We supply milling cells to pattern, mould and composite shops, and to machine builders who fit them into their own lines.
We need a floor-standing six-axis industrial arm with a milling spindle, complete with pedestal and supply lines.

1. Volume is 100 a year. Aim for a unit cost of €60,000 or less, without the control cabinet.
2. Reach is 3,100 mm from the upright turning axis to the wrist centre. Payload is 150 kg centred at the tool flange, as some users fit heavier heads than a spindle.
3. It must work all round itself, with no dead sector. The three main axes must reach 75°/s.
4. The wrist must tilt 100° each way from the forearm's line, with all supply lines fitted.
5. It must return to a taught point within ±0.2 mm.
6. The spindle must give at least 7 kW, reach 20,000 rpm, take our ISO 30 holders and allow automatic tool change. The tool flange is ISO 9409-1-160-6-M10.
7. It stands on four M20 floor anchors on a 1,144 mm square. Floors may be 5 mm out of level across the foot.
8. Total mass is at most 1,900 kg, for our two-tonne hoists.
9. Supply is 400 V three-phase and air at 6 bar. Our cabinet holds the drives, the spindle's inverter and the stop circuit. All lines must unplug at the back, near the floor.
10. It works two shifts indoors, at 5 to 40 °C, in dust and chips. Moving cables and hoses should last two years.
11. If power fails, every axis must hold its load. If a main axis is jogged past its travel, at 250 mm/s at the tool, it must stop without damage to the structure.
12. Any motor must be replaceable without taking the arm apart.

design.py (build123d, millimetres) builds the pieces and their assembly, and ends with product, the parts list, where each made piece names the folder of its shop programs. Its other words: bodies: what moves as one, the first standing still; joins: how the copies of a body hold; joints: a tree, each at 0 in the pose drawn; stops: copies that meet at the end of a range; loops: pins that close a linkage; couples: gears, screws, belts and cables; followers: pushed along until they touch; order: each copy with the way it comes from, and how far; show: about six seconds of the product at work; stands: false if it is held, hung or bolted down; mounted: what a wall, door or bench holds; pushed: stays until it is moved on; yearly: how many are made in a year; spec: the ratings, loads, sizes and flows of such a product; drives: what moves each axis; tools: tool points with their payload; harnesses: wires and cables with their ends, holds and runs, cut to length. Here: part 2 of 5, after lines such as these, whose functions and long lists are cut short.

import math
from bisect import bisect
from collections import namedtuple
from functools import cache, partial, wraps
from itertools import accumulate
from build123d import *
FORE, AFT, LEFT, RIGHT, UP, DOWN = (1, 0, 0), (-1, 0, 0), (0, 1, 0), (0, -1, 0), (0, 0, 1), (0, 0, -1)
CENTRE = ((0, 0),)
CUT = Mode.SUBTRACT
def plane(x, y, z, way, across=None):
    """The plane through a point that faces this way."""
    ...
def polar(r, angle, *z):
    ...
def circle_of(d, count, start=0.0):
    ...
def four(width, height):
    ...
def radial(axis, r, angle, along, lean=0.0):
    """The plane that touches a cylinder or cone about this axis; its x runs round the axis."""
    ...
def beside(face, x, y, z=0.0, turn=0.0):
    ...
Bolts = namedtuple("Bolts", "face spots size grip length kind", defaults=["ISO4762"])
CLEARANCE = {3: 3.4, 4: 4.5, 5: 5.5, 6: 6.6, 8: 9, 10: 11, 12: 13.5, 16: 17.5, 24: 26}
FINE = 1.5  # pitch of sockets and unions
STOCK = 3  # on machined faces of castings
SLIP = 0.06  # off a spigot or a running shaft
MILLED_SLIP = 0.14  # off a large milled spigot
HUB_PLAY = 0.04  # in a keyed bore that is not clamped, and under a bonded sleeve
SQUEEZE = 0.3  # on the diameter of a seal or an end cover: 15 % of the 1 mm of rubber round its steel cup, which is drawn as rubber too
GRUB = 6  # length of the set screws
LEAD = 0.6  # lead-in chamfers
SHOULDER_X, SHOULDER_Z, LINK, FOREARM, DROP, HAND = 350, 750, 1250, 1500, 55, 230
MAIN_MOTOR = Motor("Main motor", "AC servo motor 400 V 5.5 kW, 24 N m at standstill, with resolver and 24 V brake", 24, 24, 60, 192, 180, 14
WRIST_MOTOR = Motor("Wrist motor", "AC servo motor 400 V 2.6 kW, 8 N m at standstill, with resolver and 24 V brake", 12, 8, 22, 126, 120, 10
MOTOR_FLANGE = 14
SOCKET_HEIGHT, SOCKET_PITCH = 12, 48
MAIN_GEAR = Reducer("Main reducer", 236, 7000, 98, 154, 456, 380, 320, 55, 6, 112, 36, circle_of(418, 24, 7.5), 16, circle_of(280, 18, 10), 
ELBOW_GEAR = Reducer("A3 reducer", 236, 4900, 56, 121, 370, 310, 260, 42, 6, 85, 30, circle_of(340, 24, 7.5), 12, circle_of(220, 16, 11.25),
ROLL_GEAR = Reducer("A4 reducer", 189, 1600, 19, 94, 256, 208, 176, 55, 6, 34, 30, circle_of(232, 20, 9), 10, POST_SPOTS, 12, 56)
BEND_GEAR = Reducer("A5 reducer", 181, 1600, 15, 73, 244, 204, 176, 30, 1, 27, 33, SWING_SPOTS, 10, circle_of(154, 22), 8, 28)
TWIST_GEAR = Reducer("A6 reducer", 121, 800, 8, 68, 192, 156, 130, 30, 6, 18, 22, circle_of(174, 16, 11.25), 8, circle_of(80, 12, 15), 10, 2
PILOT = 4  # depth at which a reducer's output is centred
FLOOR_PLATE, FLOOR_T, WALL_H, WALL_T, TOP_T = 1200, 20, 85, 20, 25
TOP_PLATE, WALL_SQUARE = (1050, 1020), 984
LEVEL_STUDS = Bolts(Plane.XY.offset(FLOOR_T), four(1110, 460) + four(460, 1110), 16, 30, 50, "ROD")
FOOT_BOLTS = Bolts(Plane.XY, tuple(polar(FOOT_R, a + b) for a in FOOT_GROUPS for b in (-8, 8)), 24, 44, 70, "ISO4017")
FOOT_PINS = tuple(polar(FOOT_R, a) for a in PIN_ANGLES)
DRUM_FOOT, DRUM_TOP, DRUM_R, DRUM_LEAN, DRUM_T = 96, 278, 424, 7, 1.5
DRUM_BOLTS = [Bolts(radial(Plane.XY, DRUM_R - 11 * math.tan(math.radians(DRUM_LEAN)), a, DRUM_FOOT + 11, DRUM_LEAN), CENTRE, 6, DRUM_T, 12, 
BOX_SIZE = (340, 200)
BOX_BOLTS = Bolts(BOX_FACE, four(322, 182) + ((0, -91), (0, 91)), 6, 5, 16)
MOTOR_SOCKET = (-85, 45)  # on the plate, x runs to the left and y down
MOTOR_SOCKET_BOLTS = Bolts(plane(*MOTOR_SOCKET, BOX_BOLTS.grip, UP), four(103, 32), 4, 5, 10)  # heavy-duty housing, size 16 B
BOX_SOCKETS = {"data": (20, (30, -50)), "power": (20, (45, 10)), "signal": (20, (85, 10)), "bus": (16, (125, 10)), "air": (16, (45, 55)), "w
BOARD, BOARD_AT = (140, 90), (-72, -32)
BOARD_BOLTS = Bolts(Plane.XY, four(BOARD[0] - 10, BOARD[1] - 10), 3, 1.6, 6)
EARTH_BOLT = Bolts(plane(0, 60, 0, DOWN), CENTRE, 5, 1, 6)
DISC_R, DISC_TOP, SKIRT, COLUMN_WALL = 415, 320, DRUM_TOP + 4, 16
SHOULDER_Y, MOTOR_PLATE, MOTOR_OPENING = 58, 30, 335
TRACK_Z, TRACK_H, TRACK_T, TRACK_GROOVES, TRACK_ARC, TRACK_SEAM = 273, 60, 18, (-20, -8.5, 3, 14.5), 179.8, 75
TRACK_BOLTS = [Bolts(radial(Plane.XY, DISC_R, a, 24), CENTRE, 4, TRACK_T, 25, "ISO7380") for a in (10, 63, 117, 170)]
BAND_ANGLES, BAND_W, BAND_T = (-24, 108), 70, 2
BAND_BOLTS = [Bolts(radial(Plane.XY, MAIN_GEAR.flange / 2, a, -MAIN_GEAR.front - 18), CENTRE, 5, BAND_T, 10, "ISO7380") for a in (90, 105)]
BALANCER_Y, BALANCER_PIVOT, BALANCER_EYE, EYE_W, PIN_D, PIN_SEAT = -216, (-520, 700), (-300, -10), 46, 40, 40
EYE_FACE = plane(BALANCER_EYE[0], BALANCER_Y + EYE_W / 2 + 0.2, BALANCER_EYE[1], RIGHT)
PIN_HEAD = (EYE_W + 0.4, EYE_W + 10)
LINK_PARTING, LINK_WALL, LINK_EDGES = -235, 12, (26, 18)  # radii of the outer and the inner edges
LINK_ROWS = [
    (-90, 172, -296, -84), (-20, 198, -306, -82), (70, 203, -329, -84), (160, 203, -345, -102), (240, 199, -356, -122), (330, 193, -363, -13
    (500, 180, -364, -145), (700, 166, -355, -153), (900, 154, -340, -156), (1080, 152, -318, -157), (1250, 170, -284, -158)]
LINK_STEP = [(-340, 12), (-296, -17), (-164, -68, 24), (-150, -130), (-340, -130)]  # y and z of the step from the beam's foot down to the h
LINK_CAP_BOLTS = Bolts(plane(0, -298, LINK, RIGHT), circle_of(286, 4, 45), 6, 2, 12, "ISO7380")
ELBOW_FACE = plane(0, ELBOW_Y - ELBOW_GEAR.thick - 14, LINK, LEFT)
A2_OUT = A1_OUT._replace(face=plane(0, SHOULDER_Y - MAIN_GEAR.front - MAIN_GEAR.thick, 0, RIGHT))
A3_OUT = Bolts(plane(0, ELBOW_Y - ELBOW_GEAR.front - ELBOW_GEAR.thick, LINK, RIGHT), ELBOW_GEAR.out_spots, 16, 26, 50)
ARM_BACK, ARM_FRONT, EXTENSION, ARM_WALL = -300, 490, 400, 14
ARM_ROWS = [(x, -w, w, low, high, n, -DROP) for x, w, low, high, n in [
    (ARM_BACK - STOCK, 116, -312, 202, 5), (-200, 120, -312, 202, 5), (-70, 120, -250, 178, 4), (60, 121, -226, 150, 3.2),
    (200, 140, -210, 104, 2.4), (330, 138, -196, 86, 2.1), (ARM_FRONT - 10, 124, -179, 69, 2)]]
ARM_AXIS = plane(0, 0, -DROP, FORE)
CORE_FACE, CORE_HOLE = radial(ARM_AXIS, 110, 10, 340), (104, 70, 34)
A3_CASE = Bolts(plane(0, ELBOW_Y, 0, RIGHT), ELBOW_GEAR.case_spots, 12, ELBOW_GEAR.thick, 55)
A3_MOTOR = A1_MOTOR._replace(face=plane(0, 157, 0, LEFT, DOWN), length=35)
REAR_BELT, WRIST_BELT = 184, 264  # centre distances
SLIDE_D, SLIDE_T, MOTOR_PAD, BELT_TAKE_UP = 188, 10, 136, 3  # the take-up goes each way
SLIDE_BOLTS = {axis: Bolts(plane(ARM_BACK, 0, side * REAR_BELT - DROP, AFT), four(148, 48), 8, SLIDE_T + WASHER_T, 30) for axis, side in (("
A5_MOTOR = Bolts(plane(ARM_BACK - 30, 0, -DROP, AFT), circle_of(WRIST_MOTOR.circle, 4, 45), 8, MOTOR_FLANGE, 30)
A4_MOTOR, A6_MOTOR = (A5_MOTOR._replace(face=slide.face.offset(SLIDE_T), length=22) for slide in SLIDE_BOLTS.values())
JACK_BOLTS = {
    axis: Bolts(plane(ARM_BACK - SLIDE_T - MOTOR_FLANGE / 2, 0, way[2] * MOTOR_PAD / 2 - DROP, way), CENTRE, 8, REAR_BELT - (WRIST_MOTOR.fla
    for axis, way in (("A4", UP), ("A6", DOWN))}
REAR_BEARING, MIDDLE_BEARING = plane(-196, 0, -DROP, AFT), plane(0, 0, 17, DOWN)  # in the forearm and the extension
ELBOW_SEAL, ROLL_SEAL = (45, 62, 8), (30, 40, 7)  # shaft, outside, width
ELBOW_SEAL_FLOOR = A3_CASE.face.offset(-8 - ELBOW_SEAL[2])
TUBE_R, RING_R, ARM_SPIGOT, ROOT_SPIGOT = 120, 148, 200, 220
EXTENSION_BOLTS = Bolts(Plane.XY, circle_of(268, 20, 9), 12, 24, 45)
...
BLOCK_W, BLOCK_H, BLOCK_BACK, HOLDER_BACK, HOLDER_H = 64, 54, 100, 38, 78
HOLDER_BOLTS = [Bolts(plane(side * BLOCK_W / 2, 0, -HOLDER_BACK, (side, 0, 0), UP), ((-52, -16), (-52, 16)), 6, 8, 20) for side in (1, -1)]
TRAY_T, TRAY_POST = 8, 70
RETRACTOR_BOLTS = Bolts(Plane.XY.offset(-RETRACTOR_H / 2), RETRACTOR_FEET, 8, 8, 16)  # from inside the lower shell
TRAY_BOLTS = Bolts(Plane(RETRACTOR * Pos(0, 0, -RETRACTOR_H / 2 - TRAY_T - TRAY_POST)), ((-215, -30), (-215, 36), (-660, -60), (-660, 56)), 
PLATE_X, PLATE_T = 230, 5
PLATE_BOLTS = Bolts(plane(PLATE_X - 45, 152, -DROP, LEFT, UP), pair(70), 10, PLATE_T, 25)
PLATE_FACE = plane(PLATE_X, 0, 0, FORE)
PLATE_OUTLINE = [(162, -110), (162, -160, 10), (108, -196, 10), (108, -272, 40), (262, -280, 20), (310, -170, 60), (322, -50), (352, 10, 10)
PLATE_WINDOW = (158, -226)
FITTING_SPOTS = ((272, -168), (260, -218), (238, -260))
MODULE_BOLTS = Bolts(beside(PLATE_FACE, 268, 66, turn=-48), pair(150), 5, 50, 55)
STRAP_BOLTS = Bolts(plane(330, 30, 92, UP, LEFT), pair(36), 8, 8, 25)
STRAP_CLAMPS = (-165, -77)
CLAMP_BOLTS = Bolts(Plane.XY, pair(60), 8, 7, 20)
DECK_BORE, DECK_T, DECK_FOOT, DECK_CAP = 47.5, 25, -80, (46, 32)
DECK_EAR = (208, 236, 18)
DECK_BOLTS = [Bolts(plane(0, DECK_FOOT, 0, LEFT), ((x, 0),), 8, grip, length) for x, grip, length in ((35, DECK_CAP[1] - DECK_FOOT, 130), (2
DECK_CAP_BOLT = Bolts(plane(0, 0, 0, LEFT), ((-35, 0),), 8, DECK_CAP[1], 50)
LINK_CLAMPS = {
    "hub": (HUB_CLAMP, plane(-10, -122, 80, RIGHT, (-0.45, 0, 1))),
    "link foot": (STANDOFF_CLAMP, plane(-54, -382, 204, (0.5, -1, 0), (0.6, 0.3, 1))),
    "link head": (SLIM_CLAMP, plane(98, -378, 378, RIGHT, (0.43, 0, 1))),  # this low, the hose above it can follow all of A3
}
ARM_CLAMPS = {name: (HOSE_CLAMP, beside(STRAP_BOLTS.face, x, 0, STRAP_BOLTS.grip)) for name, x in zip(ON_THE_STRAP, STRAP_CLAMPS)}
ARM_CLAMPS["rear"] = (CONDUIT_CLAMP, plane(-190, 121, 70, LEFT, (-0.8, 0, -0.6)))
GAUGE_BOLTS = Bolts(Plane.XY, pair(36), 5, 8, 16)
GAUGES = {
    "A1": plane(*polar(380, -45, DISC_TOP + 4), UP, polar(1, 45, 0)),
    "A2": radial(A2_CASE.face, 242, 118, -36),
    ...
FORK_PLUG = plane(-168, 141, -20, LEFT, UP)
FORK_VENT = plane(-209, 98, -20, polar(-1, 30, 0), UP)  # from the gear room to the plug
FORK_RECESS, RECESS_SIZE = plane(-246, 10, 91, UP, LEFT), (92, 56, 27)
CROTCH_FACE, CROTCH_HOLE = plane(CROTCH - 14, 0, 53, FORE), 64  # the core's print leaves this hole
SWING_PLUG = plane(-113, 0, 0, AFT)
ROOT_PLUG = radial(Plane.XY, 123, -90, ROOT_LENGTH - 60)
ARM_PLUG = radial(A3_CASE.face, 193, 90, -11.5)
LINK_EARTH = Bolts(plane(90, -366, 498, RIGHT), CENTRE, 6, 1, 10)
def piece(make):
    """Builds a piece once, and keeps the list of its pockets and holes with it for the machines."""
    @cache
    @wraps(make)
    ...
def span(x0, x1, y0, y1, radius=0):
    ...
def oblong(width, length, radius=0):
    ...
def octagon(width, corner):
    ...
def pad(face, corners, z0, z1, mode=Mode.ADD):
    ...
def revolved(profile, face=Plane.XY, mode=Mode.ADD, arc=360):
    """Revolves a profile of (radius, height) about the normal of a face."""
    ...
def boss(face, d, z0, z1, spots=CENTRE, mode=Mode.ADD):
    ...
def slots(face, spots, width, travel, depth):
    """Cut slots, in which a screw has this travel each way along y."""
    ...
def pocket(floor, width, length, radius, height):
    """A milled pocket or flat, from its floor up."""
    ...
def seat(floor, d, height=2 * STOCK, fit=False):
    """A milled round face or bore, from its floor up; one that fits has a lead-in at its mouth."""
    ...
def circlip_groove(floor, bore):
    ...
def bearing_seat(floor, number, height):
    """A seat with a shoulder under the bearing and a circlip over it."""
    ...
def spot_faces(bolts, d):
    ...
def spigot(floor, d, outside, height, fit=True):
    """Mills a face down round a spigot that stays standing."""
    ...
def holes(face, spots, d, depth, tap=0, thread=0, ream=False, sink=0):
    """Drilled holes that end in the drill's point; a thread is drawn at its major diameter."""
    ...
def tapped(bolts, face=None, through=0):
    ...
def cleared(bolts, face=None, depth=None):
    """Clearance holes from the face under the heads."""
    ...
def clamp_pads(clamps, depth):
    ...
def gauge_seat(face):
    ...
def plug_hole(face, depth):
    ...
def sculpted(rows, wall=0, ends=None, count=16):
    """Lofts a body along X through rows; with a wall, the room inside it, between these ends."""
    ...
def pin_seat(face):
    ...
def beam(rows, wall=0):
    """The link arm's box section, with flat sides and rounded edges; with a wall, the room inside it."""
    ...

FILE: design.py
@cache
def link_outside():
    foot, head = plane(0, 0, 0, RIGHT, DOWN), plane(0, 0, LINK, RIGHT, UP)
    with BuildPart() as link:
        beam(LINK_ROWS)
        pad(Plane.YZ, LINK_STEP, -250, 250, CUT)
        revolved([(0, 16 - STOCK), (225, 16 - STOCK), (225, 38), (223, 40), (225, 42), (225, 62, 3), (216, 66), (210, 110), (199, 158, 16), (0, 158)], foot)
        revolved([(0, 150), (188, 150), (191, -LINK_PARTING), (174, 298 + STOCK, 24), (0, 298 + STOCK)], head)
        boss(LINK_CAP_BOLTS.face, 306, STOCK, 40, mode=CUT)
        boss(ELBOW_FACE, 390, STOCK, 30, mode=CUT)
        pad(Plane.XZ, [polar(195, -22), (*polar(250, -35), 10), polar(195, -48)], 100, 122)  # lug for an A2 limiter, which is not fitted
        inner, outer = A2_LUG.r - BUFFER[0] / 2, A2_LUG.r + BUFFER[0] / 2
        pad(A2_LUG_TIP, span(200, outer, -A2_LUG.width / 2, A2_LUG.width / 2, 4), A2_LUG.root - A2_LUG.tip, -18 - A2_LUG.tip)
        pad(A2_LUG_TIP, span(inner, outer, -A2_LUG.width / 2, A2_LUG.width / 2, 4), -20 - A2_LUG.tip, STOCK)
        pad(beside(beside(Plane.XZ, 0, LINK, turn=A3_LUG.angle), A3_LUG.r, 0), oblong(BUFFER[0], A3_LUG.width, 4), -A3_LUG.tip, -A3_LUG.root)
        x, z = BALANCER_EYE
        pad(Plane.XZ, [(-170, 90), (x, z + 40), (x, z - 40), (-170, -110)], 104, 150)  # lever of the counterbalance
        boss(EYE_FACE, 88, -84, STOCK)
        boss(LINK_EARTH.face, 22, -14, 0)
        clamp_pads([LINK_CLAMPS["link foot"], LINK_CLAMPS["link head"]], 55)
    return link.part


@cache
def link_room():
    with BuildPart() as room:
        beam([(z - 10 * (z == LINK), w, out, min(inn, -112)) for z, w, out, inn in [(-6, *LINK_ROWS[1][1:]), *LINK_ROWS[2:]]], LINK_WALL)
        revolved(span(130, 200, -20, 60), LINK_CAP_BOLTS.face, CUT)
        boss(ELBOW_FACE, 390 + 2 * LINK_WALL, -LINK_WALL, 20, mode=CUT)
        for out, gear, opening, depth in ((A2_OUT, MAIN_GEAR, 346, 90), (A3_OUT, ELBOW_GEAR, 270, 105)):
            boss(out.face, gear.body + 40, -150, out.grip + STOCK, mode=CUT)
            boss(out.face, opening, out.grip + STOCK, 300 if out is A2_OUT else 110)
            boss(out.face, gear.body + 8, -depth, -PILOT - STOCK)
        pad(LINK_CLAMPS["hub"][1], oblong(88, 40, 12), -8, 0, CUT)
        pad(plane(22, -320, 258, RIGHT, (0.6, 0, 1)), oblong(140, 76, 37), 0, 60)  # the motor cables come out here
        pad(plane(-70, -185, 850, LEFT), oblong(70, 70, 34), 0, 60)
    return room.part


@piece
def make_link_arm():
    with BuildPart() as link:
        add(link_outside())
        add(link_room(), mode=CUT)
        seat(plane(0, -16, 0, LEFT), 456)
        pocket(beside(A2_LUG_TIP, A2_LUG.r, 0), BUFFER[0] + 10, A2_LUG.width + 10, 11, STOCK + 1)
        seat(ELBOW_FACE, 389, STOCK + 1)
        for out, gear in ((A2_OUT, MAIN_GEAR), (A3_OUT, ELBOW_GEAR)):
            inside = plane(*out.face.origin, LEFT)
            seat(inside.offset(PILOT), gear.body + 4, STOCK + 1)
            seat(inside, gear.carrier, PILOT, fit=True)
            spot_faces(out, 30)
            cleared(out)
        seat(LINK_CAP_BOLTS.face, 305, STOCK + 1)
        tapped(LINK_CAP_BOLTS)
        tapped(LINK_EARTH)
        pin_seat(EYE_FACE)
        for name, (_, foot) in LINK_CLAMPS.items():
            tapped(CLAMP_BOLTS, foot, through=0 if name == "link foot" else 27)
    return link.part


@cache
def forearm_outside():
    with BuildPart() as arm:
        sculpted(ARM_ROWS)
        revolved([(0, ARM_FRONT - 60), (118, ARM_FRONT - 60), (RING_R, ARM_FRONT - 34, 6), (RING_R, ARM_FRONT + STOCK), (0, ARM_FRONT + STOCK)], beside(ARM_AXIS, 0, 0, turn=90))
        revolved([(0, STOCK), (186, STOCK), (188, -48, 12), (140, -100), (0, -100)], A3_CASE.face)
        pad(Plane.XZ, [(at.X, at.Z, 4) for at in A3_PAD], 55, -A3_PAD_Y)
        boss(A3_CASE.face, 386, STOCK, 30, mode=CUT)
        revolved([(0, STOCK), (130, STOCK, 4), (136, -70), (0, -70)], A3_MOTOR.face)
        pad(A5_MOTOR.face, oblong(MOTOR_PAD, MOTOR_PAD, 16), -35, STOCK)
        boss(TRAY_BOLTS.face, 44, -115, STOCK, TRAY_BOLTS.spots)
        pad(STRAP_BOLTS.face, oblong(66, 40, 12), -32, STOCK)
        pad(PLATE_BOLTS.face, oblong(110, 44, 12), -30, STOCK)
        pad(GAUGES["A3"], oblong(56, 24, 8), -12, 0)
        boss(ARM_PLUG, 21, -12, 0)
        clamp_pads([ARM_CLAMPS["rear"]], 16)
    return arm.part


@cache
def forearm_room():
    with BuildPart() as room:
        sculpted(ARM_ROWS, ARM_WALL, (ARM_BACK + 18, ARM_FRONT - 42))
        revolved([(0, 10), (200, 10), (200, -42), (150, -42), (140, -22), (0, -22)], A3_CASE.face, CUT)
        pad(REAR_BEARING, oblong(300, 100), -8, 15 + STOCK, CUT)  # bridge for the rear bearing
        boss(TRAY_BOLTS.face, 36, -40, 0, TRAY_BOLTS.spots, CUT)
        pad(STRAP_BOLTS.face, oblong(60, 30, 12), -32, 0, CUT)
        boss(REAR_BEARING, 58, -12, 22)
        boss(ARM_AXIS, ARM_SPIGOT - 2 * STOCK, ARM_FRONT - 60, ARM_FRONT + 40)
        boss(A3_CASE.face, ELBOW_SEAL[1] - 2 * STOCK, -40, 30)
        boss(A3_MOTOR.face, MAIN_MOTOR.spigot - 2 * STOCK, -80, 30)
        boss(A3_MOTOR.face, MAIN_MOTOR.spigot + 6, -81, -10)
        for motor in (A5_MOTOR, *SLIDE_BOLTS.values()):
            boss(motor.face, WRIST_MOTOR.spigot - 2 * STOCK, -56, 30)
        pad(CORE_FACE, oblong(*CORE_HOLE), -10, 60)
    return room.part


@piece
def make_forearm():
    with BuildPart() as arm:
        add(forearm_outside())
        add(forearm_room(), mode=CUT)
        seat(A3_CASE.face, 384, STOCK + 1)
        seat(A3_CASE.face.offset(-8), ELBOW_GEAR.body, 8, fit=True)
        seat(ELBOW_SEAL_FLOOR, *ELBOW_SEAL[1:], fit=True)
        seat(A3_MOTOR.face, 280)
        seat(A3_MOTOR.face.offset(-11), MAIN_MOTOR.spigot, 11, fit=True)
        for motor in (A5_MOTOR, *SLIDE_BOLTS.values()):
            seat(motor.face, SLIDE_D + 2 * BELT_TAKE_UP + 2)
        seat(A5_MOTOR.face.offset(-6), WRIST_MOTOR.spigot, 6, fit=True)
        seat(REAR_BEARING.offset(15), 90, STOCK + 1)
        seat(REAR_BEARING, BEARINGS["6008"][1], 15, fit=True)
        front = ARM_AXIS.offset(ARM_FRONT)
        seat(front, 2 * RING_R + 14)
        seat(front.offset(-8), ARM_SPIGOT, 8, fit=True)
        tapped(EXTENSION_BOLTS, front)
        for x, y in TRAY_BOLTS.spots:
            seat(beside(TRAY_BOLTS.face, x, y), 48, 30)
        pocket(STRAP_BOLTS.face, 110, 64, 11, 8)
        pocket(PLATE_BOLTS.face, 120, 54, 11, 8)
        plug_hole(ARM_PLUG, 54)
        for bolts in (A3_CASE, A3_MOTOR, A5_MOTOR, STRAP_BOLTS):
            tapped(bolts)
        for bolts in (*SLIDE_BOLTS.values(), *JACK_BOLTS.values(), TRAY_BOLTS, PLATE_BOLTS):
            tapped(bolts, through=25)
        tapped(CLAMP_BOLTS, ARM_CLAMPS["rear"][1], through=26)
        tapped(GAUGE_BOLTS, GAUGES["A3"])
        for face in A3_BUFFERS:
            tapped(BUFFER_BOLTS, face)
    return arm.part


@cache
def extension_outside():
    with BuildPart() as tube:
        revolved([
            (0, -9), (ARM_SPIGOT / 2 + STOCK, -9), (ARM_SPIGOT / 2 + STOCK, -STOCK - 1), (RING_R, -STOCK), (RING_R, EXTENSION_BOLTS.grip + STOCK - 1),
            (TUBE_R - 1, EXTENSION_BOLTS.grip + STOCK, 3), (TUBE_R, EXTENSION - 60), (TUBE_R + 3, EXTENSION - 40), (TUBE_R + 3, EXTENSION + STOCK + 5), (0, EXTENSION + STOCK + 5)])
    return tube.part


@cache
def extension_room():
    with BuildPart() as room:
        revolved([(0, -50), (29, -50), (29, 22), (46, 22, 3), (54, 8, 5), (88, 8, 8), (TUBE_R - 13, 34, 14), (TUBE_R - 13, EXTENSION - 38, 14), (70, EXTENSION - 34, 5), (70, EXTENSION + 50), (0, EXTENSION + 50)])
    return room.part


@piece
def make_arm_extension():
    with BuildPart() as tube:
        add(extension_outside())
        add(extension_room(), mode=CUT)
        seat(plane(0, 0, -6, DOWN), ARM_SPIGOT + 20)
        spigot(plane(0, 0, 0, DOWN), ARM_SPIGOT - MILLED_SLIP, 2 * RING_R + 4, 7)
        bearing_seat(MIDDLE_BEARING, "6008", MIDDLE_BEARING.origin.Z + 6)
        seat(Plane.XY.offset(EXTENSION + 5), 2 * TUBE_R + 20)
        seat(Plane.XY.offset(EXTENSION), ROOT_SPIGOT, 5, fit=True)
        spigot(Plane.XY.offset(EXTENSION_BOLTS.grip), 2 * TUBE_R + 8, 2 * RING_R + 4, STOCK + 1, fit=False)
        cleared(EXTENSION_BOLTS)
        tapped(ROOT_BOLTS, Plane.XY.offset(EXTENSION))
    return tube.part


@cache
def root_outside():
    r = ROLL_GEAR.flange / 2
    with BuildPart() as root:
        revolved([(0, -STOCK), (TUBE_R + 3, -STOCK), (TUBE_R + 3, 96), (TUBE_R + 5, 99), (TUBE_R + 5, ROOT_LENGTH - 40), (r, ROOT_LENGTH - 34), (r, ROOT_LENGTH + STOCK), (0, ROOT_LENGTH + STOCK)])
    return root.part


@cache
def root_room():
    with BuildPart() as room:
        revolved([(0, -40), (29, -40), (29, ROOT_BOLTS.grip + STOCK), (108, ROOT_BOLTS.grip + STOCK, 8), (108, ROOT_LENGTH - 55, 10), (101, ROOT_LENGTH - 40), (101, ROOT_LENGTH + 40), (0, ROOT_LENGTH + 40)])
    return room.part


@piece
def make_wrist_root():
    with BuildPart() as root:
        add(root_outside())
        add(root_room(), mode=CUT)
        seat(plane(0, 0, 0, DOWN), 2 * TUBE_R + 20)
        spigot(plane(0, 0, 5.5, DOWN), ROOT_SPIGOT - MILLED_SLIP, 2 * TUBE_R + 10, 6)
        seat(A4_CASE.face, ROLL_GEAR.flange + 14)
        seat(A4_CASE.face.offset(-34), ROLL_GEAR.body, 34, fit=True)
        seat(Plane.XY.offset(ROOT_BOLTS.grip), 196, STOCK + 1)
        seat(Plane.XY.offset(ROOT_BOLTS.grip - 15), BEARINGS["6008"][1], 15, fit=True)
        cleared(ROOT_BOLTS)
        tapped(A4_CASE)
        gauge_seat(GAUGES["A4"])
        seat(ROOT_PLUG, 24)
        plug_hole(ROOT_PLUG, 22)
    return root.part


@cache
def fork_outside():
    with BuildPart() as fork:
        sculpted(FORK_ROWS, count=30)
        revolved([
            (0, -157), (CHEEK_R, -157, 14), (CHEEK_R, 0), (CHEEK_R - 2, 0),
            (CHEEK_R - 2, CHEEK_Y + 1), (CHEEK_R, CHEEK_Y + 4), (CHEEK_R, 165, 12), (0, 165)], plane(0, 0, 0, LEFT))
        boss(plane(-WRIST_BELT, 0, 0, RIGHT), NECK_CAP_D + 13, 100, NECK_CAP_Y + STOCK)
        pad(Plane.XY, span(CROTCH, 200, *SLOT, 45), -120, 120, CUT)
        boss(SLEEVE_BOLTS.face, 2 * CHEEK_R - 6, -11, 5)
        pad(Plane.XY, span(CHEEK_BACK + STOCK, 200, 0, CHEEK_Y - STOCK, 32), -120, 120, CUT)
        pad(FORK_RECESS, oblong(*RECESS_SIZE), 0, 20, CUT)
    return fork.part

@cache
def fork_room():
    cross = plane(-WRIST_BELT, 0, 0, RIGHT)
    with BuildPart() as room:
        sculpted(FORK_ROWS[1:], 12, (FORK_BACK + 32, -10))
        boss(Plane.XZ, 2 * CHEEK_R - 22, 100, 145)
        pad(Plane.XZ, span(-WRIST_BELT - 36, 0, -36, 36, 35), 100, 141)
        boss(beside(Plane.XZ, *ROLLER_AT), ROLLER_D + 11, 100, 141, [(0, LEVER_SWING)])  # room for the outer belt's roller
        pad(Plane.XY, span(CROTCH - 12, 200, 1 - INNER_PULLEY, 220, 40), -120, 120, CUT)
        pad(cross, span(-38, 120, -38, 38, 37), 58, INNER_PULLEY - 1, CUT)
        pad(cross, span(-120, 120, -120, 120), INNER_PULLEY - 9, INNER_PULLEY - 1, CUT)  # this wall keeps the gears' grease from the belts
        pad(FORK_RECESS, oblong(*(size + 10 for size in RECESS_SIZE[:2]), 30), -9, 12, CUT)
        boss(FORK_VENT, 20, -14, 4, mode=CUT)  # the drill starts square on this boss
        boss(CROTCH_FACE, CROTCH_HOLE, -2, 40)
        boss(cross, 44, 50, 180)
        boss(SLEEVE_BOLTS.face, BEARINGS["6916"][0] - 2 * STOCK, -14, 12)
        boss(Plane.XZ, 134, 120, 190)
        boss(A4_OUT.face, 96, -50, 40)
    return room.part


@piece
def make_wrist_fork():
    cross = plane(-WRIST_BELT, 0, 0, RIGHT)
    with BuildPart() as fork:
        add(fork_outside())
        add(fork_room(), mode=CUT)
        seat(A4_OUT.face.offset(PILOT), 230)
        seat(A4_OUT.face, ROLL_GEAR.carrier, PILOT, fit=True)
        pocket(plane(0, CHEEK_Y - 35, 1.5 - CHEEK_R, UP), -2 * CHEEK_BACK, 70, 33, 2 * CHEEK_R + 4)
        seat(SIDE_CAP_BOLTS.face, 174, 14)
        seat(A5_OUT.face.offset(-1), BEND_GEAR.bore, A5_OUT.grip + 1, fit=True)
        seat(Plane.XZ.offset(BELT_CAP_Y), 170, 8)
        seat(Plane.XZ.offset(140), 140, BELT_CAP_Y - 140, fit=True)
        seat(SLEEVE_BOLTS.face, 126, 12)
        seat(SLEEVE_BOLTS.face.offset(-12), BEARINGS["6916"][0], 12, fit=True)
        seat(cross.offset(NECK_CAP_Y), NECK_CAP_D + 17)
        seat(cross.offset(NECK_CAP_Y - COVER_T), NECK_CAP_D, COVER_T, fit=True)
        seat(cross.offset(130), 72, NECK_CAP_Y - COVER_T - 130)
        bearing_seat(cross.offset(CROSS_BEARING), "3006", INNER_PULLEY - 1 - CROSS_BEARING)
        pocket(FORK_PLUG, 80, 28, 13.5, 20)
        plug_hole(FORK_PLUG, 20)
        holes(FORK_VENT.offset(4), CENTRE, 6, 50)
        cleared(A5_OUT)
        tapped(A4_OUT)
        tapped(SIDE_CAP_BOLTS)
        tapped(SLEEVE_BOLTS, through=11)
    return fork.part


@cache
def swing_outside():
    r, y = BEND_GEAR.flange / 2, SWING_Y + STOCK
    with BuildPart() as swing:
        boss(plane(0, 0, 0, FORE, UP), TWIST_GEAR.flange, 0, A6_CASE.face.origin.X + STOCK)
        for face in (A5_CASE.face, COVER_BOLTS.face):
            boss(face, 2 * r - 4, STOCK, 60, mode=CUT)
        revolved([(0, -y), (r, -y), (r, -28, 4), (110, -18, 8), (110, 18, 8), (r, 28, 4), (r, y), (0, y)], plane(0, 0, 0, LEFT, AFT))
        boss(SWING_PLUG, 24, -8, 0)
    return swing.part


@cache
def swing_room():
    with BuildPart() as room:
        boss(plane(0, 0, 0, LEFT, AFT), 192, -90, 90)
        boss(Plane.YZ, 74, HAND_BEARING - 4, 120, mode=CUT)
        revolved([(0, 40), (22, 40), (22, 110), (74, 110, 8), (74, 200), (0, 200)], Plane.YZ)
    return room.part


@piece
def make_swing_housing():
    with BuildPart() as swing:
        add(swing_outside())
        add(swing_room(), mode=CUT)
        for bolts, depth in ((A5_CASE, 14), (COVER_BOLTS, 6)):
            seat(bolts.face, BEND_GEAR.flange + 10, 45)
            seat(bolts.face.offset(-depth), BEND_GEAR.body, depth, fit=True)
            tapped(bolts)
        seat(A6_CASE.face, TWIST_GEAR.flange + 14)
        seat(A6_CASE.face.offset(-30), TWIST_GEAR.body, 30, fit=True)
        bearing_seat(Plane.YZ.offset(HAND_BEARING), "3006", 110 - HAND_BEARING)
        plug_hole(SWING_PLUG, 22)
        tapped(A6_CASE)
    return swing.part


# ================================================================ Plates, sheets and profiles


@piece
def make_floor_plate():
    with BuildPart() as plate:
        pad(Plane.XY, oblong(FLOOR_PLATE, FLOOR_PLATE, 6), 0, FLOOR_T)
        pad(Plane.XY, oblong(860, 860, 60), 0, FLOOR_T, CUT)
        boss(Plane.XY, 24, 0, FLOOR_T, four(FLOOR_PLATE - 56, FLOOR_PLATE - 56), CUT)
        tapped(LEVEL_STUDS)
    return plate.part


@piece
def make_pedestal_wall():
    with BuildPart() as wall:
        pad(Plane.XY, span(WALL_T - WALL_SQUARE / 2, WALL_SQUARE / 2, 0, WALL_H), 0, WALL_T)
    return wall.part


@piece
def make_pedestal_top():
    top = Plane.XY.offset(TOP_T)
    with BuildPart() as plate:
        pad(Plane.XY, oblong(*TOP_PLATE, 6), 0, TOP_T)
        boss(Plane.XY, 700, 0, TOP_T, mode=CUT)
        holes(top, FOOT_BOLTS.spots, 21, TOP_T + 14, 24, TOP_T + 6)
        holes(top, FOOT_PINS, 20, TOP_T + 2, ream=True)
    return plate.part


def drum_radius(z):
    return DRUM_R - (z - DRUM_FOOT) * math.tan(math.radians(DRUM_LEAN))


DRUM_HOLE, DRUM_EDGE, DRUM_H = 780, 4, DRUM_TOP - DRUM_T - DRUM_FOOT
DRUM_PLACE = plane(0, 0, DRUM_TOP - DRUM_T, DOWN)


@piece
def make_drum_cover():
    """Drawn as it is spun, rim up."""
    small, thick = drum_radius(DRUM_TOP - DRUM_T), DRUM_T / math.cos(math.radians(DRUM_LEAN))
    with BuildPart() as drum:
        revolved([(DRUM_HOLE / 2, 0), (small, 0, DRUM_EDGE), (DRUM_R, DRUM_H), (DRUM_R + thick, DRUM_H), (drum_radius(DRUM_TOP) + thick, -DRUM_T, DRUM_EDGE + DRUM_T), (DRUM_HOLE / 2, -DRUM_T)])
        for bolts in DRUM_BOLTS:
            cleared(bolts, Plane(DRUM_PLACE.location.inverse() * bolts.face.location))
    return drum.part


TRACK_SECTION = [(0, -TRACK_H / 2), (TRACK_T, -TRACK_H / 2)]
TRACK_SECTION += [(TRACK_T - depth, z + rise) for z in TRACK_GROOVES for depth, rise in ((0, -2), (4, -2), (4, -4), (9, -4), (9, 4), (4, 4), (4, 2), (0, 2))]
TRACK_SECTION += [(TRACK_T, TRACK_H / 2), (0, TRACK_H / 2)]


@piece
def make_glide_strip():
    """The cable loops of A1 slide on it, and not on the drum cover"""
    low, high, thick, glue = 140, 268, 5, 0.08
    with BuildPart() as strip:
        revolved([(drum_radius(z) - inset, z) for inset, z in ((glue, low), (glue, high), (glue + thick, high), (glue + thick, low))])
    return strip.part


@piece
def make_cam_track():
    with BuildPart() as track:
        revolved([(DISC_R + r, z) for r, z in TRACK_SECTION], arc=TRACK_ARC)
        for bolts in TRACK_BOLTS:
            cleared(bolts)
    return track.part


BAND_EDGE = 1 - MAIN_GEAR.front - MAIN_GEAR.thick


@piece
def make_shoulder_band():
    r = MAIN_GEAR.flange / 2
    with BuildPart() as band:
        revolved(span(r, r + BAND_T, BAND_EDGE, BAND_EDGE + BAND_W), beside(Plane.XY, 0, 0, turn=BAND_ANGLES[0]), arc=BAND_ANGLES[1] - BAND_ANGLES[0])
        for bolts in BAND_BOLTS:
            cleared(bolts)
    return band.part


@piece
def make_connector_plate():
    top = Plane.XY.offset(BOX_BOLTS.grip)
    with BuildPart() as plate:
        pad(Plane.XY, oblong(*BOX_SIZE, 14), 0, BOX_BOLTS.grip)
        boss(Plane.XY, CLEARANCE[6], 0, BOX_BOLTS.grip, BOX_BOLTS.spots, CUT)
        pad(beside(Plane.XY, *MOTOR_SOCKET), oblong(82, 36, 3), 0, BOX_BOLTS.grip, CUT)
        tapped(MOTOR_SOCKET_BOLTS)
        for size, spot in BOX_SOCKETS.values():
            holes(top, [spot], size - FINE, BOX_BOLTS.grip + 7, size, BOX_BOLTS.grip + 3)
        holes(top, [(BOARD_AT[0] + x, BOARD_AT[1] + y) for x, y in BOARD_BOLTS.spots], 2.5, BOX_BOLTS.grip + 3, 3, BOX_BOLTS.grip + 1)
        tapped(EARTH_BOLT)
    return plate.part


PLATE_BEND, PLATE_LEG = 5, 64


@piece
def make_interface_plate():
    y = PLATE_BOLTS.face.origin.Y
    with BuildPart() as plate:
        pad(PLATE_FACE, PLATE_OUTLINE, -PLATE_T, 0)
        leg = [
            (PLATE_X, y + 12), (PLATE_X, y, PLATE_BEND + PLATE_T), (PLATE_X - PLATE_LEG, y),
            (PLATE_X - PLATE_LEG, y + PLATE_T), (PLATE_X - PLATE_T, y + PLATE_T, PLATE_BEND), (PLATE_X - PLATE_T, y + 12)]
        pad(Plane.XY, leg, -2 * DROP, 0)
        boss(PLATE_FACE, 56, -PLATE_T, 0, [PLATE_WINDOW], CUT)
        boss(beside(PLATE_FACE, *PLATE_WINDOW), 4.5, -PLATE_T, 0, circle_of(70, 12), CUT)
        boss(PLATE_FACE, 15, -PLATE_T, 0, [(296, -128)], CUT)
        boss(MODULE_BOLTS.face, 30, -PLATE_T, 0, mode=CUT)  # air inlet of the module
        holes(PLATE_FACE, FITTING_SPOTS, 16 - FINE, PLATE_T + 7, 16, PLATE_T + 3)
        tapped(MODULE_BOLTS)
        cleared(PLATE_BOLTS)
    return plate.part


@piece
def make_retractor_tray():
    with BuildPart() as tray:
        pad(Plane.XY, [(-115, -52, 12), (-115, 62, 12), (-750, 104, 12), (-750, -88, 12)], 0, TRAY_T)
        boss(Plane.XY, CLEARANCE[10], 0, TRAY_T, TRAY_BOLTS.spots, CUT)
        tapped(RETRACTOR_BOLTS, Plane.XY.offset(TRAY_T), through=TRAY_T)
    return tray.part


@piece
def make_conduit_block():
    (half, top), (shoulder, toe, ear) = DECK_CAP, DECK_EAR
    with BuildPart() as block:
        pad(Plane.XY, [
            (-half, 0), (-half, -54, 4), (0, -54, 4), (0, DECK_FOOT), (toe, DECK_FOOT), (toe, DECK_FOOT + ear, 4), (shoulder, DECK_FOOT + ear, 4),
            (shoulder, top, 10), (half + 2, top, 4), (half + 2, 0)], -DECK_T / 2, DECK_T / 2)
        boss(Plane.XY, DECK_BORE, -DECK_T, DECK_T, mode=CUT)
        cleared(DECK_BOLTS[0]._replace(grip=-DECK_FOOT))
        cleared(DECK_BOLTS[1])
        tapped(DECK_CAP_BOLT)
    return block.part


@piece
def make_conduit_cap():
    half, top = DECK_CAP
    with BuildPart() as cap:
        pad(Plane.XY, [(-half, 0), (half, 0), (half, top, 4), (-half, top, 4)], -DECK_T / 2, DECK_T / 2)
        boss(Plane.XY, DECK_BORE, -DECK_T, DECK_T, mode=CUT)
        for bolts in (DECK_BOLTS[0], DECK_CAP_BOLT):
            cleared(bolts, depth=top)
    return cap.part


@piece
def make_clamp_strap():
    with BuildPart() as strap:
        pad(Plane.XY, span(STRAP_CLAMPS[0] - 46, 34, -24, 24, 8), 0, STRAP_BOLTS.grip)
        boss(Plane.XY, CLEARANCE[8], 0, STRAP_BOLTS.grip, STRAP_BOLTS.spots, CUT)
        for x in STRAP_CLAMPS:
            tapped(CLAMP_BOLTS, plane(x, 0, STRAP_BOLTS.grip, UP))
    return strap.part


@piece
def make_motor_slide():
    with BuildPart() as slide:
        boss(Plane.XY, SLIDE_D, 0, SLIDE_T)
        pad(Plane.XY, oblong(SLIDE_D + 2, WRIST_MOTOR.flange), 0, SLIDE_T, Mode.INTERSECT)
        boss(Plane.XY, WRIST_MOTOR.spigot + 0.5, 0, SLIDE_T, mode=CUT)
        slots(Plane.XY, SLIDE_BOLTS["A4"].spots, 10, BELT_TAKE_UP, SLIDE_T)
        tapped(A4_MOTOR, Plane.XY.offset(SLIDE_T), through=SLIDE_T)
    return slide.part


@piece
def make_tension_lever():
    with BuildPart() as lever:
        pad(Plane.XY, LEVER_OUTLINE, 0, LEVER_T)
        pad(beside(Plane.XY, *DRIVE_AT), oblong(LEVER_DRIVE, LEVER_DRIVE, 0.6), 0, LEVER_T, CUT)
        slots(Plane.XY, [(LEVER_LOCK, 0)], 7, LEVER_SWING, LEVER_T)
        cleared(LEVER_BOLTS._replace(spots=CENTRE, grip=LEVER_T), Plane.XY)
        cleared(ROLLER_BOLTS, plane(LEVER_ARM, 0, LEVER_T, DOWN))
    return lever.part


@piece
def make_stop_keeper():
    with BuildPart() as keeper:
        pad(Plane.XY, oblong(*KEEPER[:2], 4), 0, KEEPER[2])
        cleared(KEEPER_BOLTS, Plane.XY)
    return keeper.part


@piece
def make_a2_stop():
    """Drawn as the lower one, with x along its ray; the upper one is turned over."""
    (inner, outer), half = A2_STOP_RING, A2_STOP_T / 2
    spots = [tuple(Vector(spot).rotate(Axis.Z, -A2_RAYS[0]))[:2] for spot in LOWER_STOP_SPOTS]
    first, last = (math.degrees(math.atan2(y, x)) for x, y in (spots[0], spots[-1]))
    tip, face = A2_LUG.r + BUFFER[0] / 2, A2_BUFFER.origin.Y
    with BuildPart() as stop:
        revolved(span(inner, outer, -half, half), beside(Plane.XY, 0, 0, turn=first - 7), arc=last - first + 14)
        pad(Plane.XY, [(inner, face), (tip, face), (tip, face + 30, 10), polar(outer - 1, A2_STOP_HEEL)], -half, half)
        holes(Plane.XY.offset(half), spots, CLEARANCE[A2_STOP_BOLTS.size], A2_STOP_T + 1)
        tapped(BUFFER_BOLTS, A2_BUFFER)
    return stop.part


TRAY_TUBE, POST_TUBE = (22, 5, TRAY_POST), (POST_D, 4, POST_TOP - POST_FOOT)  # outside, wall, length


@piece
def make_tube(d, wall, length):
    with BuildPart() as tube:
        revolved(span(d / 2 - wall, d / 2, 0, length))
    return tube.part


def collar_half(side):
    ear = COLLAR_BOLTS.spots[1][0] + 10
    boss(Plane.XY, 2 * COLLAR_R, -COLLAR_W / 2, COLLAR_W / 2)
    pad(Plane.XY, oblong(2 * ear, 2 * COLLAR_GAP + 32, 3), -COLLAR_W / 2, COLLAR_W / 2)
    boss(Plane.XY, 2 * FLANGE_R, -COLLAR_W, COLLAR_W, mode=CUT)
    pad(Plane.XY, span(-200, 200, side * COLLAR_GAP, -side * 200), -COLLAR_W, COLLAR_W, CUT)


@piece
def make_upper_collar():
    # Cut from plate, with the post welded into its slot; square edges
    neck = [(80, 88), (38, 132, 50), (32, POST_FOOT + 50, 10), (POST_D / 2 + 0.1, POST_FOOT + 50), (POST_D / 2 + 0.1, POST_FOOT)]
    with BuildPart() as collar:
        pad(Plane.XY, neck + [(-x, *rest) for x, *rest in neck[::-1]], -COLLAR_W / 2, COLLAR_W / 2)
        collar_half(1)
        tapped(COLLAR_BOLTS, through=17)
    return collar.part


@piece
def make_lower_collar():
    with BuildPart() as collar:
        collar_half(-1)
        cleared(COLLAR_BOLTS, depth=16)
    return collar.part


@piece
def make_nose_plate():
    with BuildPart() as plate:
        pad(Plane.XY, [(70, -84, 40), (70, 142, 12), (24, 142, 12), (-70, 60, 50), (-70, -84, 50)], 0, NOSE_BOLTS.grip)
        boss(Plane.XY, 103, 0, NOSE_BOLTS.grip, mode=CUT)
        boss(Plane.XY, 18, 0, NOSE_BOLTS.grip, [(44, 116)], CUT)
        cleared(NOSE_BOLTS, Plane.XY)
    return plate.part


# ================================================================ Turned and milled pieces; profiles run (radius, height) from the lower end up

def shank(d, z0, z1, start=LEAD, end=LEAD):
    """One diameter of a profile, with its chamfers; a bore takes them negative."""
    first = [(d / 2 - start, z0), (d / 2, z0 + abs(start))] if start else [(d / 2, z0)]
    last = [(d / 2, z1 - abs(end)), (d / 2 - end, z1)] if end else [(d / 2, z1)]
    return first + last


def turned(outside, bore=None):
    revolved(outside + (bore or [(0, outside[0][1]), (0, outside[-1][1])])[::-1])


def flats(d, z0, z1, open_end):
    """Two flats for a hub from z0 to z1, which run out at the lower (-1) or upper (1) end of a shaft and end 0.1 behind the hub."""
    for way in (FORE, AFT):
        pocket(plane(way[0] * ACROSS_FLATS[d] / 2, 0, (z0 + z1) / 2 + 5 * open_end, way, UP), z1 - z0 + 10.2, d + 16, 8.5, d / 2)


SIDE_CAP = (shank(BEND_GEAR.bore - SLIP, -A5_OUT.grip - 10, 0, end=0) + shank(134, 0, SIDE_CAP_BOLTS.grip), [(0, -A5_OUT.grip - 10), (0, 7), (40, 7), (42, SIDE_CAP_BOLTS.grip)])
BELT_CAP = (shank(140 - SLIP, -6, 0, end=0) + shank(166, 0, 12, end=3), None)
SWING_COVER = (
    shank(BEND_GEAR.body - SLIP, -5, 0, end=0) + shank(BEND_GEAR.flange, 0, COVER_BOLTS.grip) + shank(196, COVER_BOLTS.grip, 27, start=0),
    shank(100, -5, 11, -LEAD, 0) + shank(BEARINGS["6916"][1], 11, 27, 0, -LEAD))
SLEEVE = (
    shank(BEARINGS["6916"][0], -36, 0, end=0) + shank(124, 0, SLEEVE_BOLTS.grip),
    shank(BEARINGS["3006"][1], -36, -10, -LEAD, 0) + shank(48, -10, SLEEVE_BOLTS.grip, 0, -LEAD))
TOOL_FLANGE = (
    shank(2 * FLANGE_R, -FLANGE_T - PILOT, 0, 2, 1),
    shank(TWIST_GEAR.carrier, -FLANGE_T - PILOT, -FLANGE_T, -LEAD, 0) + shank(40, -FLANGE_T, A6_OUT.grip - FLANGE_T, 0, 0) + shank(TOOL_CENTRING, A6_OUT.grip - FLANGE_T, 0, 0, -LEAD))
SPACER_PROFILE = (
    shank(TOOL_CENTRING - SLIP, -6, 0, end=0) + shank(2 * SPACER_R, 0, SPACER, end=1),
    shank(88, -6, SPACER - SPINDLE_BOLTS.grip, -LEAD, 0) + shank(38, SPACER - SPINDLE_BOLTS.grip, SPACER, 0, -LEAD))
BALANCER_PIN = (shank(PIN_D - SLIP, -PIN_SEAT, PIN_HEAD[0], end=0) + shank(58, *PIN_HEAD), shank(CLEARANCE[16], -PIN_SEAT, PIN_HEAD[1], 0, 0))
CROSS_TUBE = (
    shank(MIDDLE, LARGE_BEVEL.front, LARGE_BEVEL.back, end=0) + shank(36, LARGE_BEVEL.back, CROSS_BEARING) + shank(MIDDLE, CROSS_BEARING, TUBE_END, start=0),
    shank(NEEDLE[1], LARGE_BEVEL.front, LARGE_BEVEL.front + NEEDLE[2], -LEAD, 0) + shank(18, LARGE_BEVEL.front + NEEDLE[2], TUBE_END - NEEDLE[2], 0, 0)
    + shank(NEEDLE[1], TUBE_END - NEEDLE[2], TUBE_END, 0, -LEAD))
CROSS_SHAFT = (shank(INNER, SMALL_BEVEL.front, OUTER_PULLEY + PULLEY_W), None)
STUD_SEAT = ROLLER_SHIM + ROLLER_W
ROLLER_STUD = (shank(ROLLER_BORE, 0, STUD_SEAT, 0.3, 0) + shank(ROLLER_HEAD, STUD_SEAT, STUD_SEAT + 1, 0, 0.3), None)
POST_PROFILE = (shank(12, 0, LEVER_POST, 0.3, 0.3), shank(CLEARANCE[LEVER_BOLTS.size], 0, LEVER_POST, 0, 0))


@piece
def make_side_cap():
    with BuildPart() as cap:
        turned(*SIDE_CAP)
        cleared(SIDE_CAP_BOLTS, Plane.XY)
    return cap.part


@piece
def make_belt_cap():
    heads = Plane.XY.offset(INNER_PULLEY - 1 + BELT_CAP_BOLTS.grip - BELT_CAP_Y)
    with BuildPart() as cap:
        turned(*BELT_CAP)
        for x, y in BELT_CAP_BOLTS.spots:
            seat(beside(heads, x, y), 12, 8)
        holes(heads, BELT_CAP_BOLTS.spots, CLEARANCE[6], 11)
    return cap.part


def distance_ring(length):
    return shank(38, 0, length), shank(MIDDLE + 0.2, 0, length, -LEAD, -LEAD)


@piece
def make_distance_ring(length):
    with BuildPart() as ring:
        turned(*distance_ring(length))
    return ring.part


@piece
def make_link_cap():
    with BuildPart() as cap:
        boss(Plane.XY, 304, 0, LINK_CAP_BOLTS.grip)
        boss(Plane.XY, CLEARANCE[6], 0, LINK_CAP_BOLTS.grip, LINK_CAP_BOLTS.spots, CUT)
    return cap.part


@piece
def make_swing_cover():
    with BuildPart() as cover:
        turned(*SWING_COVER)
        cleared(COVER_BOLTS, Plane.XY)
    return cover.part


@piece
def make_bearing_sleeve():
    with BuildPart() as sleeve:
        turned(*SLEEVE)
        circlip_groove(plane(0, 0, CROSS_BEARING + SLEEVE_BOLTS.face.origin.Y, DOWN), BEARINGS["3006"][1])
        cleared(SLEEVE_BOLTS, Plane.XY)
        for bolts in (BELT_CAP_BOLTS, LEVER_BOLTS):
            tapped(bolts, Plane.XY.offset(SLEEVE_BOLTS.grip), SLEEVE_BOLTS.grip)
    return sleeve.part


@piece
def make_lever_post():
    with BuildPart() as post:
        turned(*POST_PROFILE)
    return post.part


@piece
def make_roller_stud():
    with BuildPart() as stud:
        turned(*ROLLER_STUD)
        tapped(ROLLER_BOLTS)
    return stud.part


@piece
def make_tool_flange():
    with BuildPart() as flange:
        turned(*TOOL_FLANGE)
        cleared(A6_OUT, Plane.XY.offset(-FLANGE_T))
        tapped(TOOL_BOLTS)
        holes(Plane.XY, TOOL_PIN, 10, 12, ream=True)
    return flange.part


@piece
def make_spindle_spacer():
    with BuildPart() as spacer:
        turned(*SPACER_PROFILE)
        for angle in range(0, 360, 60):
            pocket(radial(Plane.XY, 68, angle, TOOL_BOLTS.grip + 32), 58, 64, 6.5, 23)
        holes(plane(0, 0, 0, DOWN), TOOL_BOLTS.spots, CLEARANCE[10], TOOL_BOLTS.grip + 1)
        holes(Plane.XY.offset(SPACER), TOOL_BOLTS.spots, 11, SPACER - 70)  # a key reaches the screws through these
        holes(plane(0, 0, 0, DOWN), [(x, -y) for x, y in TOOL_PIN], 10.2, 12)  # the spigot centres, the pin only clocks
        holes(Plane.XY.offset(SPACER), SPINDLE_BOLTS.spots, CLEARANCE[10], SPINDLE_BOLTS.grip + 1)
    return spacer.part


@piece
def make_balancer_pin():
    with BuildPart() as pin:
        turned(*BALANCER_PIN)
    return pin.part


@piece
def make_cross_tube():
    with BuildPart() as tube:
        turned(*CROSS_TUBE)
        flats(MIDDLE, LARGE_BEVEL.front, LARGE_BEVEL.back - 1, -1)
    return tube.part


@piece
def make_cross_shaft():
    with BuildPart() as shaft:
        turned(*CROSS_SHAFT)
        flats(INNER, SMALL_BEVEL.front, SMALL_BEVEL.back - RACE_T, -1)
    return shaft.part


@piece
def make_a4_shaft():
    back, front = A4_SHAFT
    with BuildPart() as shaft:
        revolved(span(OUTER_BORE / 2, OUTER / 2, back, front))
        flats(OUTER, back, back + PULLEY_W + OUTER_HUB, -1)
        flats(OUTER, front - 40, front, 1)
    return shaft.part


@piece
def make_a5_shaft():
    back, front = A5_SHAFT
    with BuildPart() as shaft:
        boss(Plane.XY, INNER, back, front)
        flats(INNER, back, JAWS["Coupling"].end, -1)
        flats(INNER, APEX - SMALL_BEVEL.back + RACE_T, front, 1)
    return shaft.part


@piece
def make_a6_shaft():
    back, front = A6_SHAFT
    with BuildPart() as shaft:
        revolved(span(MIDDLE_BORE / 2, MIDDLE / 2, back, front))
        flats(MIDDLE, APEX - LARGE_BEVEL.back + 1, front, 1)
        for end in (plane(0, 0, back, DOWN), Plane.XY.offset(front)):
            holes(end, CENTRE, NEEDLE[1], NEEDLE[2] + 1, ream=True)
    return shaft.part


def post_groove():
    seat(plane(0, -BLOCK_H / 2 - 0.5, 0, LEFT), POST_D, BLOCK_H + 0.5)


@piece
def make_holder_block():
    with BuildPart() as block:
        pad(Plane.XY, oblong(BLOCK_W, BLOCK_H), -BLOCK_BACK, -1)
        post_groove()
        for bolts in (BLOCK_BOLTS, *HOLDER_BOLTS):
            tapped(bolts)
    return block.part


@piece
def make_block_cap():
    with BuildPart() as cap:
        pad(Plane.XY, oblong(BLOCK_W, BLOCK_H), 1, BLOCK_BOLTS.grip - 1)
        post_groove()
        cleared(BLOCK_BOLTS, depth=BLOCK_BOLTS.grip - 2)
    return cap.part

@piece
def make_a1_lug():
    """It stands on the reducer's flange, and its finger lies between the heads of its screws."""
    inner, outer = A1_LUG_X
    with BuildPart() as lug:
        pad(Plane.XY, span(inner, outer, -A1_LUG_W / 2, A1_LUG_W / 2), 0, A1_LUG_H)
        for side in (1, -1):
            pocket(plane((inner + outer) / 2, side * (FINGER_W / 2 + 21), A1_LUG_FOOT, UP), outer - inner + 24, 42, 11, A1_LUG_H - A1_LUG_FOOT)
        cleared(A1_LUG_BOLTS._replace(grip=A1_LUG_FOOT), Plane.XY)
    return lug.part


@piece
def make_trailing_stop():
    length, width, height = TRAILER
    with BuildPart() as stop:
        pad(Plane.XY, oblong(length, width), 0, height)
        pocket(plane(0, width / 2 - LEDGE_W + 18, LEDGE_H, UP), length + 24, 36, 11, height - LEDGE_H)
        for end in TRAILER_ENDS:
            tapped(BUFFER_BOLTS, end)
    return stop.part


@piece
def make_gauge_plate():
    with BuildPart() as plate:
        pad(Plane.XY, oblong(52, 22, 5), 0, GAUGE_BOLTS.grip)
        cleared(GAUGE_BOLTS)
        holes(Plane.XY.offset(GAUGE_BOLTS.grip), CENTRE, 8.5, GAUGE_BOLTS.grip + 7, 10, GAUGE_BOLTS.grip + 3)
    return plate.part


@piece
def make_resolver_board():
    with BuildPart() as board:
        pad(Plane.XY, oblong(*BOARD), 0, BOARD_BOLTS.grip)
        boss(Plane.XY, 3.2, 0, BOARD_BOLTS.grip, BOARD_BOLTS.spots, CUT)
    return board.part


# ================================================================ Bought parts and units

HEAD = {3: (5.5, 2.5), 4: (7, 3), 5: (8.5, 4), 6: (10, 5), 8: (13, 6), 10: (16, 8), 12: (18, 10), 16: (24, 14), 20: (30, 17)}  # across, key
NUTS = {8: ("ISO4032", 13, 6.8), 16: ("ISO4032", 24, 14.8)}  # standard, across flats, height


def hexagon(across_flats):
    return list(circle_of(across_flats / math.cos(math.pi / 6), 6))


@piece
def make_screw(kind, d, length):
    with BuildPart() as screw:
        stem = [(0, -length), (d / 2 - 0.5, -length), (d / 2, 0.5 - length)]
        if kind == "ISO4017":
            revolved(stem + [(d / 2, 0), (0, 0)])
            pad(Plane.XY, hexagon(1.5 * d), 0, 0.625 * d)
        elif kind == "ISO4762":
            revolved(stem + [(d / 2, 0), *shank(HEAD[d][0], 0, d, 0, d / 10), (0, d)])
            pad(Plane.XY, hexagon(HEAD[d][1]), 0.45 * d, d, CUT)
        elif kind == "ISO4026":
            revolved(stem + [(d / 2, 0), (0, 0)])
            pad(Plane.XY, hexagon(d / 2), -0.39 * length, 0, CUT)
        elif kind == "ISO7380":
            revolved(stem + [(d / 2, 0), (0.9 * d, 0), (0.9 * d, 0.1 * d), (0.5 * d, 0.55 * d), (0, 0.55 * d)])
            pad(Plane.XY, hexagon(0.63 * d), 0.2 * d, d, CUT)
        else:
            revolved(stem + [(d / 2, -0.62 * d), (1.12 * d, 0), (0, 0)])
            pad(Plane.XY, hexagon(0.63 * d), -0.4 * d, 0, CUT)
    return screw.part


@piece
def make_ring(bore, outside, width):
    with BuildPart() as ring:
        revolved(span(bore / 2, outside / 2, 0, width))
    return ring.part


@piece
def make_lip_seal(shaft, outside, width, rim=0):
    """The lip is drawn as it stands free, inside the shaft's diameter."""
    r, wall = shaft / 2, (outside - shaft) / 2
    with BuildPart() as seal:
        revolved([(r + 1, 0), ((outside + rim) / 2, 0), ((outside + rim) / 2, width), (r + 1, width), (r - 0.13 * wall, 0.6 * width), (r - 0.13 * wall, 0.3 * width)])
    return seal.part


@piece
def make_end_cover(d):
    with BuildPart() as cover:
        turned(shank(d + SQUEEZE, -COVER_T, 0), [(d / 2 - 2.5, -COVER_T), (d / 2 - 2.5, -2), (0, -2), (0, 0)])
    return cover.part


@piece
def make_circlip(bore):
    groove, thick, breadth = CIRCLIPS[bore]
    eyes = [polar(groove / 2 - 4, side * 15) for side in (1, -1)]
    with BuildPart() as clip:
        boss(Plane.XY, groove, 0, thick)
        boss(Plane.XY, groove - 1.6 * breadth, 0, thick, [(0.2 * breadth, 0)], CUT)
        boss(Plane.XY, 6, 0, thick, eyes)
        boss(Plane.XY, 2.5, 0, thick, eyes, CUT)
        pad(Plane.XY, span(0, groove, -4, 4), 0, thick, CUT)
    return clip.part


@piece
def make_core_plug(width, length, radius, height):
    with BuildPart() as plug:
        pad(Plane.XY, oblong(width + 0.4, length + 0.4, radius + 0.2), 0, height)
        pad(Plane.XY, oblong(width - 10, length - 10, radius - 5), 0, height - 3.5, CUT)
    return plug.part


@piece
def make_nut(d, across_flats, height):
    with BuildPart() as nut:
        pad(Plane.XY, hexagon(across_flats), 0, height)
        boss(Plane.XY, d, 0, height, mode=CUT)
    return nut.part


@piece
def make_pin(d, z0, z1):
    with BuildPart() as pin:
        turned(shank(d, z0, z1, 1, 1))
    return pin.part


@piece
def make_diamond_pin():
    """Its head bears on two narrow lands, and is relieved along x, toward the other pin."""
    with BuildPart() as pin:
        turned(shank(19.9, TOP_T, 2 * TOP_T, 0, 1))
        pad(Plane.XY, [(8, 0), (2, 10), (-2, 10), (-8, 0), (-2, -10), (2, -10)], TOP_T, 2 * TOP_T, Mode.INTERSECT)
        turned(shank(20.04, 0, TOP_T, 1, 0))  # s6, tight in its H7 hole
    return pin.part


@piece
def make_buffer_plate():
    with BuildPart() as plate:
        pad(Plane.XY, oblong(*BUFFER), 0, BUFFER_BOLTS.grip)
        boss(Plane.XY, CLEARANCE[BUFFER_BOLTS.size], 0, BUFFER_BOLTS.grip, BUFFER_BOLTS.spots, CUT)
    return plate.part


@piece
def make_buffer_pad():
    with BuildPart() as cushion:
        pad(Plane.XY, oblong(*BUFFER, 3), BUFFER_BOLTS.grip, BUFFER_H)
        boss(Plane.XY, HEAD[BUFFER_BOLTS.size][0] + 1, BUFFER_BOLTS.grip, BUFFER_H, BUFFER_BOLTS.spots, CUT)
    return cushion.part


@piece
def make_fitting(thread, reach, across_flats, nut, d, height, bore=0, deep=0):
    """What screws into a wall by a hexagon: a plug, gauge cartridge, socket, hose union or standoff."""
    with BuildPart() as fitting:
        boss(Plane.XY, thread, -reach, 0)
        pad(Plane.XY, hexagon(across_flats), 0, nut)
        boss(Plane.XY, d, 0, height)
        if bore:
            boss(Plane.XY, bore, height - deep, height, mode=CUT)
    return fitting.part


# ---- Servo motor: z = 0 is the flange's face, and the shaft points to -z


def motor_end(m):
    return m.stack + MOTOR_FLANGE


@piece
def make_motor_housing(m):
    corner = m.body - (m.circle / 2 - HEAD[m.screw][0] / 2 - 1) * math.sqrt(2)
    with BuildPart() as housing:
        pad(Plane.XY, octagon(m.flange, 12), 0, MOTOR_FLANGE)
        turned(shank(m.spigot - SLIP, -4, 0, end=0))
        pad(Plane.XY, octagon(m.body, corner), MOTOR_FLANGE, motor_end(m))
        for angle in range(0, 360, 90):
            for across in (-0.12, 0.12):
                pad(beside(Plane.XY, 0, 0, turn=angle), span(m.body / 2 - 2, m.body, across * m.body - 2, across * m.body + 2), MOTOR_FLANGE + 14, m.stack, CUT)
        boss(Plane.XY, CLEARANCE[m.screw], -5, MOTOR_FLANGE, circle_of(m.circle, 4, 45), CUT)
        revolved([(0, -4), (m.shaft, -4), (m.shaft, 24), (0.44 * m.body, 24), (0.44 * m.body, m.stack - 4), (m.shaft, m.stack - 4), (m.shaft, motor_end(m)), (0, motor_end(m))], mode=CUT)
    return housing.part


def motor_socket(m, which):
    """The mouth of the power (-1) or the resolver (1) socket."""
    return plane(m.cap / 2 + SOCKET_HEIGHT, which * SOCKET_PITCH / 2, (motor_end(m) + m.length) / 2, FORE)


@piece
def make_motor_cap(m):
    with BuildPart() as cap:
        pad(Plane.XY, octagon(m.cap, 0.19 * m.cap), motor_end(m), m.length)
        chamfer(cap.faces().sort_by(Axis.Z)[-1].edges(), 5)
        revolved([(0, m.length), (14, m.length), (14, m.length + 6), (19, m.length + 6), (19, m.length + 20, 4), (0, m.length + 20)])
        for which, d in ((-1, 27), (1, 21)):
            boss(motor_socket(m, which), d, -SOCKET_HEIGHT, 0)
        boss(Plane.XY, 0.8 * m.cap, motor_end(m), m.length - 6, mode=CUT)
    return cap.part


@piece
def make_motor_rotor(m):
    with BuildPart() as rotor:
        turned(shank(m.shaft, -m.shaft_length, -4, end=0) + shank(m.shaft + 4, -4, 40, 0, 0) + shank(0.52 * m.body, 40, m.stack - 20) + shank(m.shaft + 4, m.stack - 20, m.length - 8, start=0))
        pad(Plane.YZ, span(-m.key / 2, m.key / 2, 4 - m.shaft_length, -10, m.key / 2 - 0.5), 0, m.shaft / 2 + 3)  # DIN 6885 key
    return rotor.part


def motor_insides(m):
    """Bore, outside, width, seats, material and share of the mass of each ring round the rotor."""
    journal, end = m.shaft + 4, motor_end(m)
    return {
        "stator": (0.52 * m.body + 2, 0.88 * m.body, m.stack - 32, [26], "copper", 0.42),
        "bearing": (journal + SLIP, 2 * m.shaft, 17, [4, end - 17], "bearing steel", 0.015),
        "shaft seal": (journal + SLIP, 2 * m.shaft, 7, [-4], "rubber FKM", 0.001),
        "brake": (journal + 1, 0.8 * m.cap, 24, [end], "steel", 0.07),
        "resolver": (journal + 1, 56, 15, [m.length - 21], "copper", 0.009),
    }


def set_screw(bore, z):
    """In a hub, from its -x side: the tip bears on the shaft opposite its key."""
    return Bolts(plane(-bore / 2 - GRUB, 0, z, AFT), CENTRE, 5, 0, GRUB, "ISO4026")


def jaw_screw(j):
    """Across the slit, in the middle of the jaw."""
    return Bolts(plane(SLIT / 2, j.offset, (j.root + math.copysign(SLIT, j.end - j.root) + j.end) / 2, AFT), CENTRE, j.screw, *JAW_SCREWS[j.screw])


def bush_screws(b):
    """Through the bush's flange."""
    return Bolts(Plane.XY.offset(b.floor), circle_of(b.circle, 4, 45), b.screw, BUSH_DRAW + b.screw, 12)


MAIN_INPUT, ELBOW_INPUT = -MAIN_GEAR.front - MAIN_GEAR.thick - MOTOR_PLATE, A3_OUT.face.origin.Y - A3_MOTOR.face.origin.Y
SET_SCREWS = {
    "Main reducer pinion": set_screw(MAIN_MOTOR.shaft, MAIN_INPUT + 16),
    "A3 reducer pinion": set_screw(MAIN_MOTOR.shaft, ELBOW_INPUT + 30),
}
KEYLESS = {f"Pulley bore {bore}{style}": bore for bore in BUSHES for style in ("", " reversed")}
HUB_SCREWS = {**SET_SCREWS, **{name: jaw_screw(j) for name, j in JAWS.items()}, **{name: bush_screws(BUSHES[bore]) for name, bore in KEYLESS.items()}}


def set_screw_hole(name):
    boss(SET_SCREWS[name].face, SET_SCREWS[name].size, -GRUB - 1, 25, mode=CUT)


def jaw_band(name):
    j = JAWS[name]
    boss(Plane.XY, j.outside, *sorted((j.root, j.end)))


def jaw_slits(name):
    """Frees the -x half of a hub's band: a slit across it, a slit along it, and a notch for the screw's head."""
    j, screw = JAWS[name], HUB_SCREWS[name]
    r, band = j.outside / 2 + 1, sorted((j.root, j.end))
    pad(Plane.XY, span(-r, SLIT / 2, -r, r), *sorted((j.root, j.root + math.copysign(SLIT, j.end - j.root))), CUT)
    pad(Plane.XY, span(-SLIT / 2, SLIT / 2, 0, r), *band, CUT)
    pad(Plane.XY, span(-r, SLIT / 2 - screw.grip, j.offset - HEAD[j.screw][0] / 2 - 0.3, r), *band, CUT)
    boss(screw.face, CLEARANCE[j.screw], 0, screw.grip, mode=CUT)
    boss(screw.face, j.screw, -r, 0, mode=CUT)


def keyed_bore(m, z0, z1, play=HUB_PLAY):
    boss(Plane.XY, m.shaft + play, z0, z1, mode=CUT)
    pad(Plane.XY, span(0, m.shaft / 2 + 3.3, -m.key / 2, m.key / 2), z0, z1, CUT)


def flatted_bore(d, z0, z1):
    with BuildSketch(Plane.XY.offset(z0)) as bore:
        Circle(d / 2)
        Rectangle(ACROSS_FLATS[d], d + 1, mode=Mode.INTERSECT)
    extrude(bore.sketch, z1 - z0, mode=CUT)


def on_cone(b, z):
    return (b.cone + BUSH_TAPER * (z - b.floor)) / 2, z
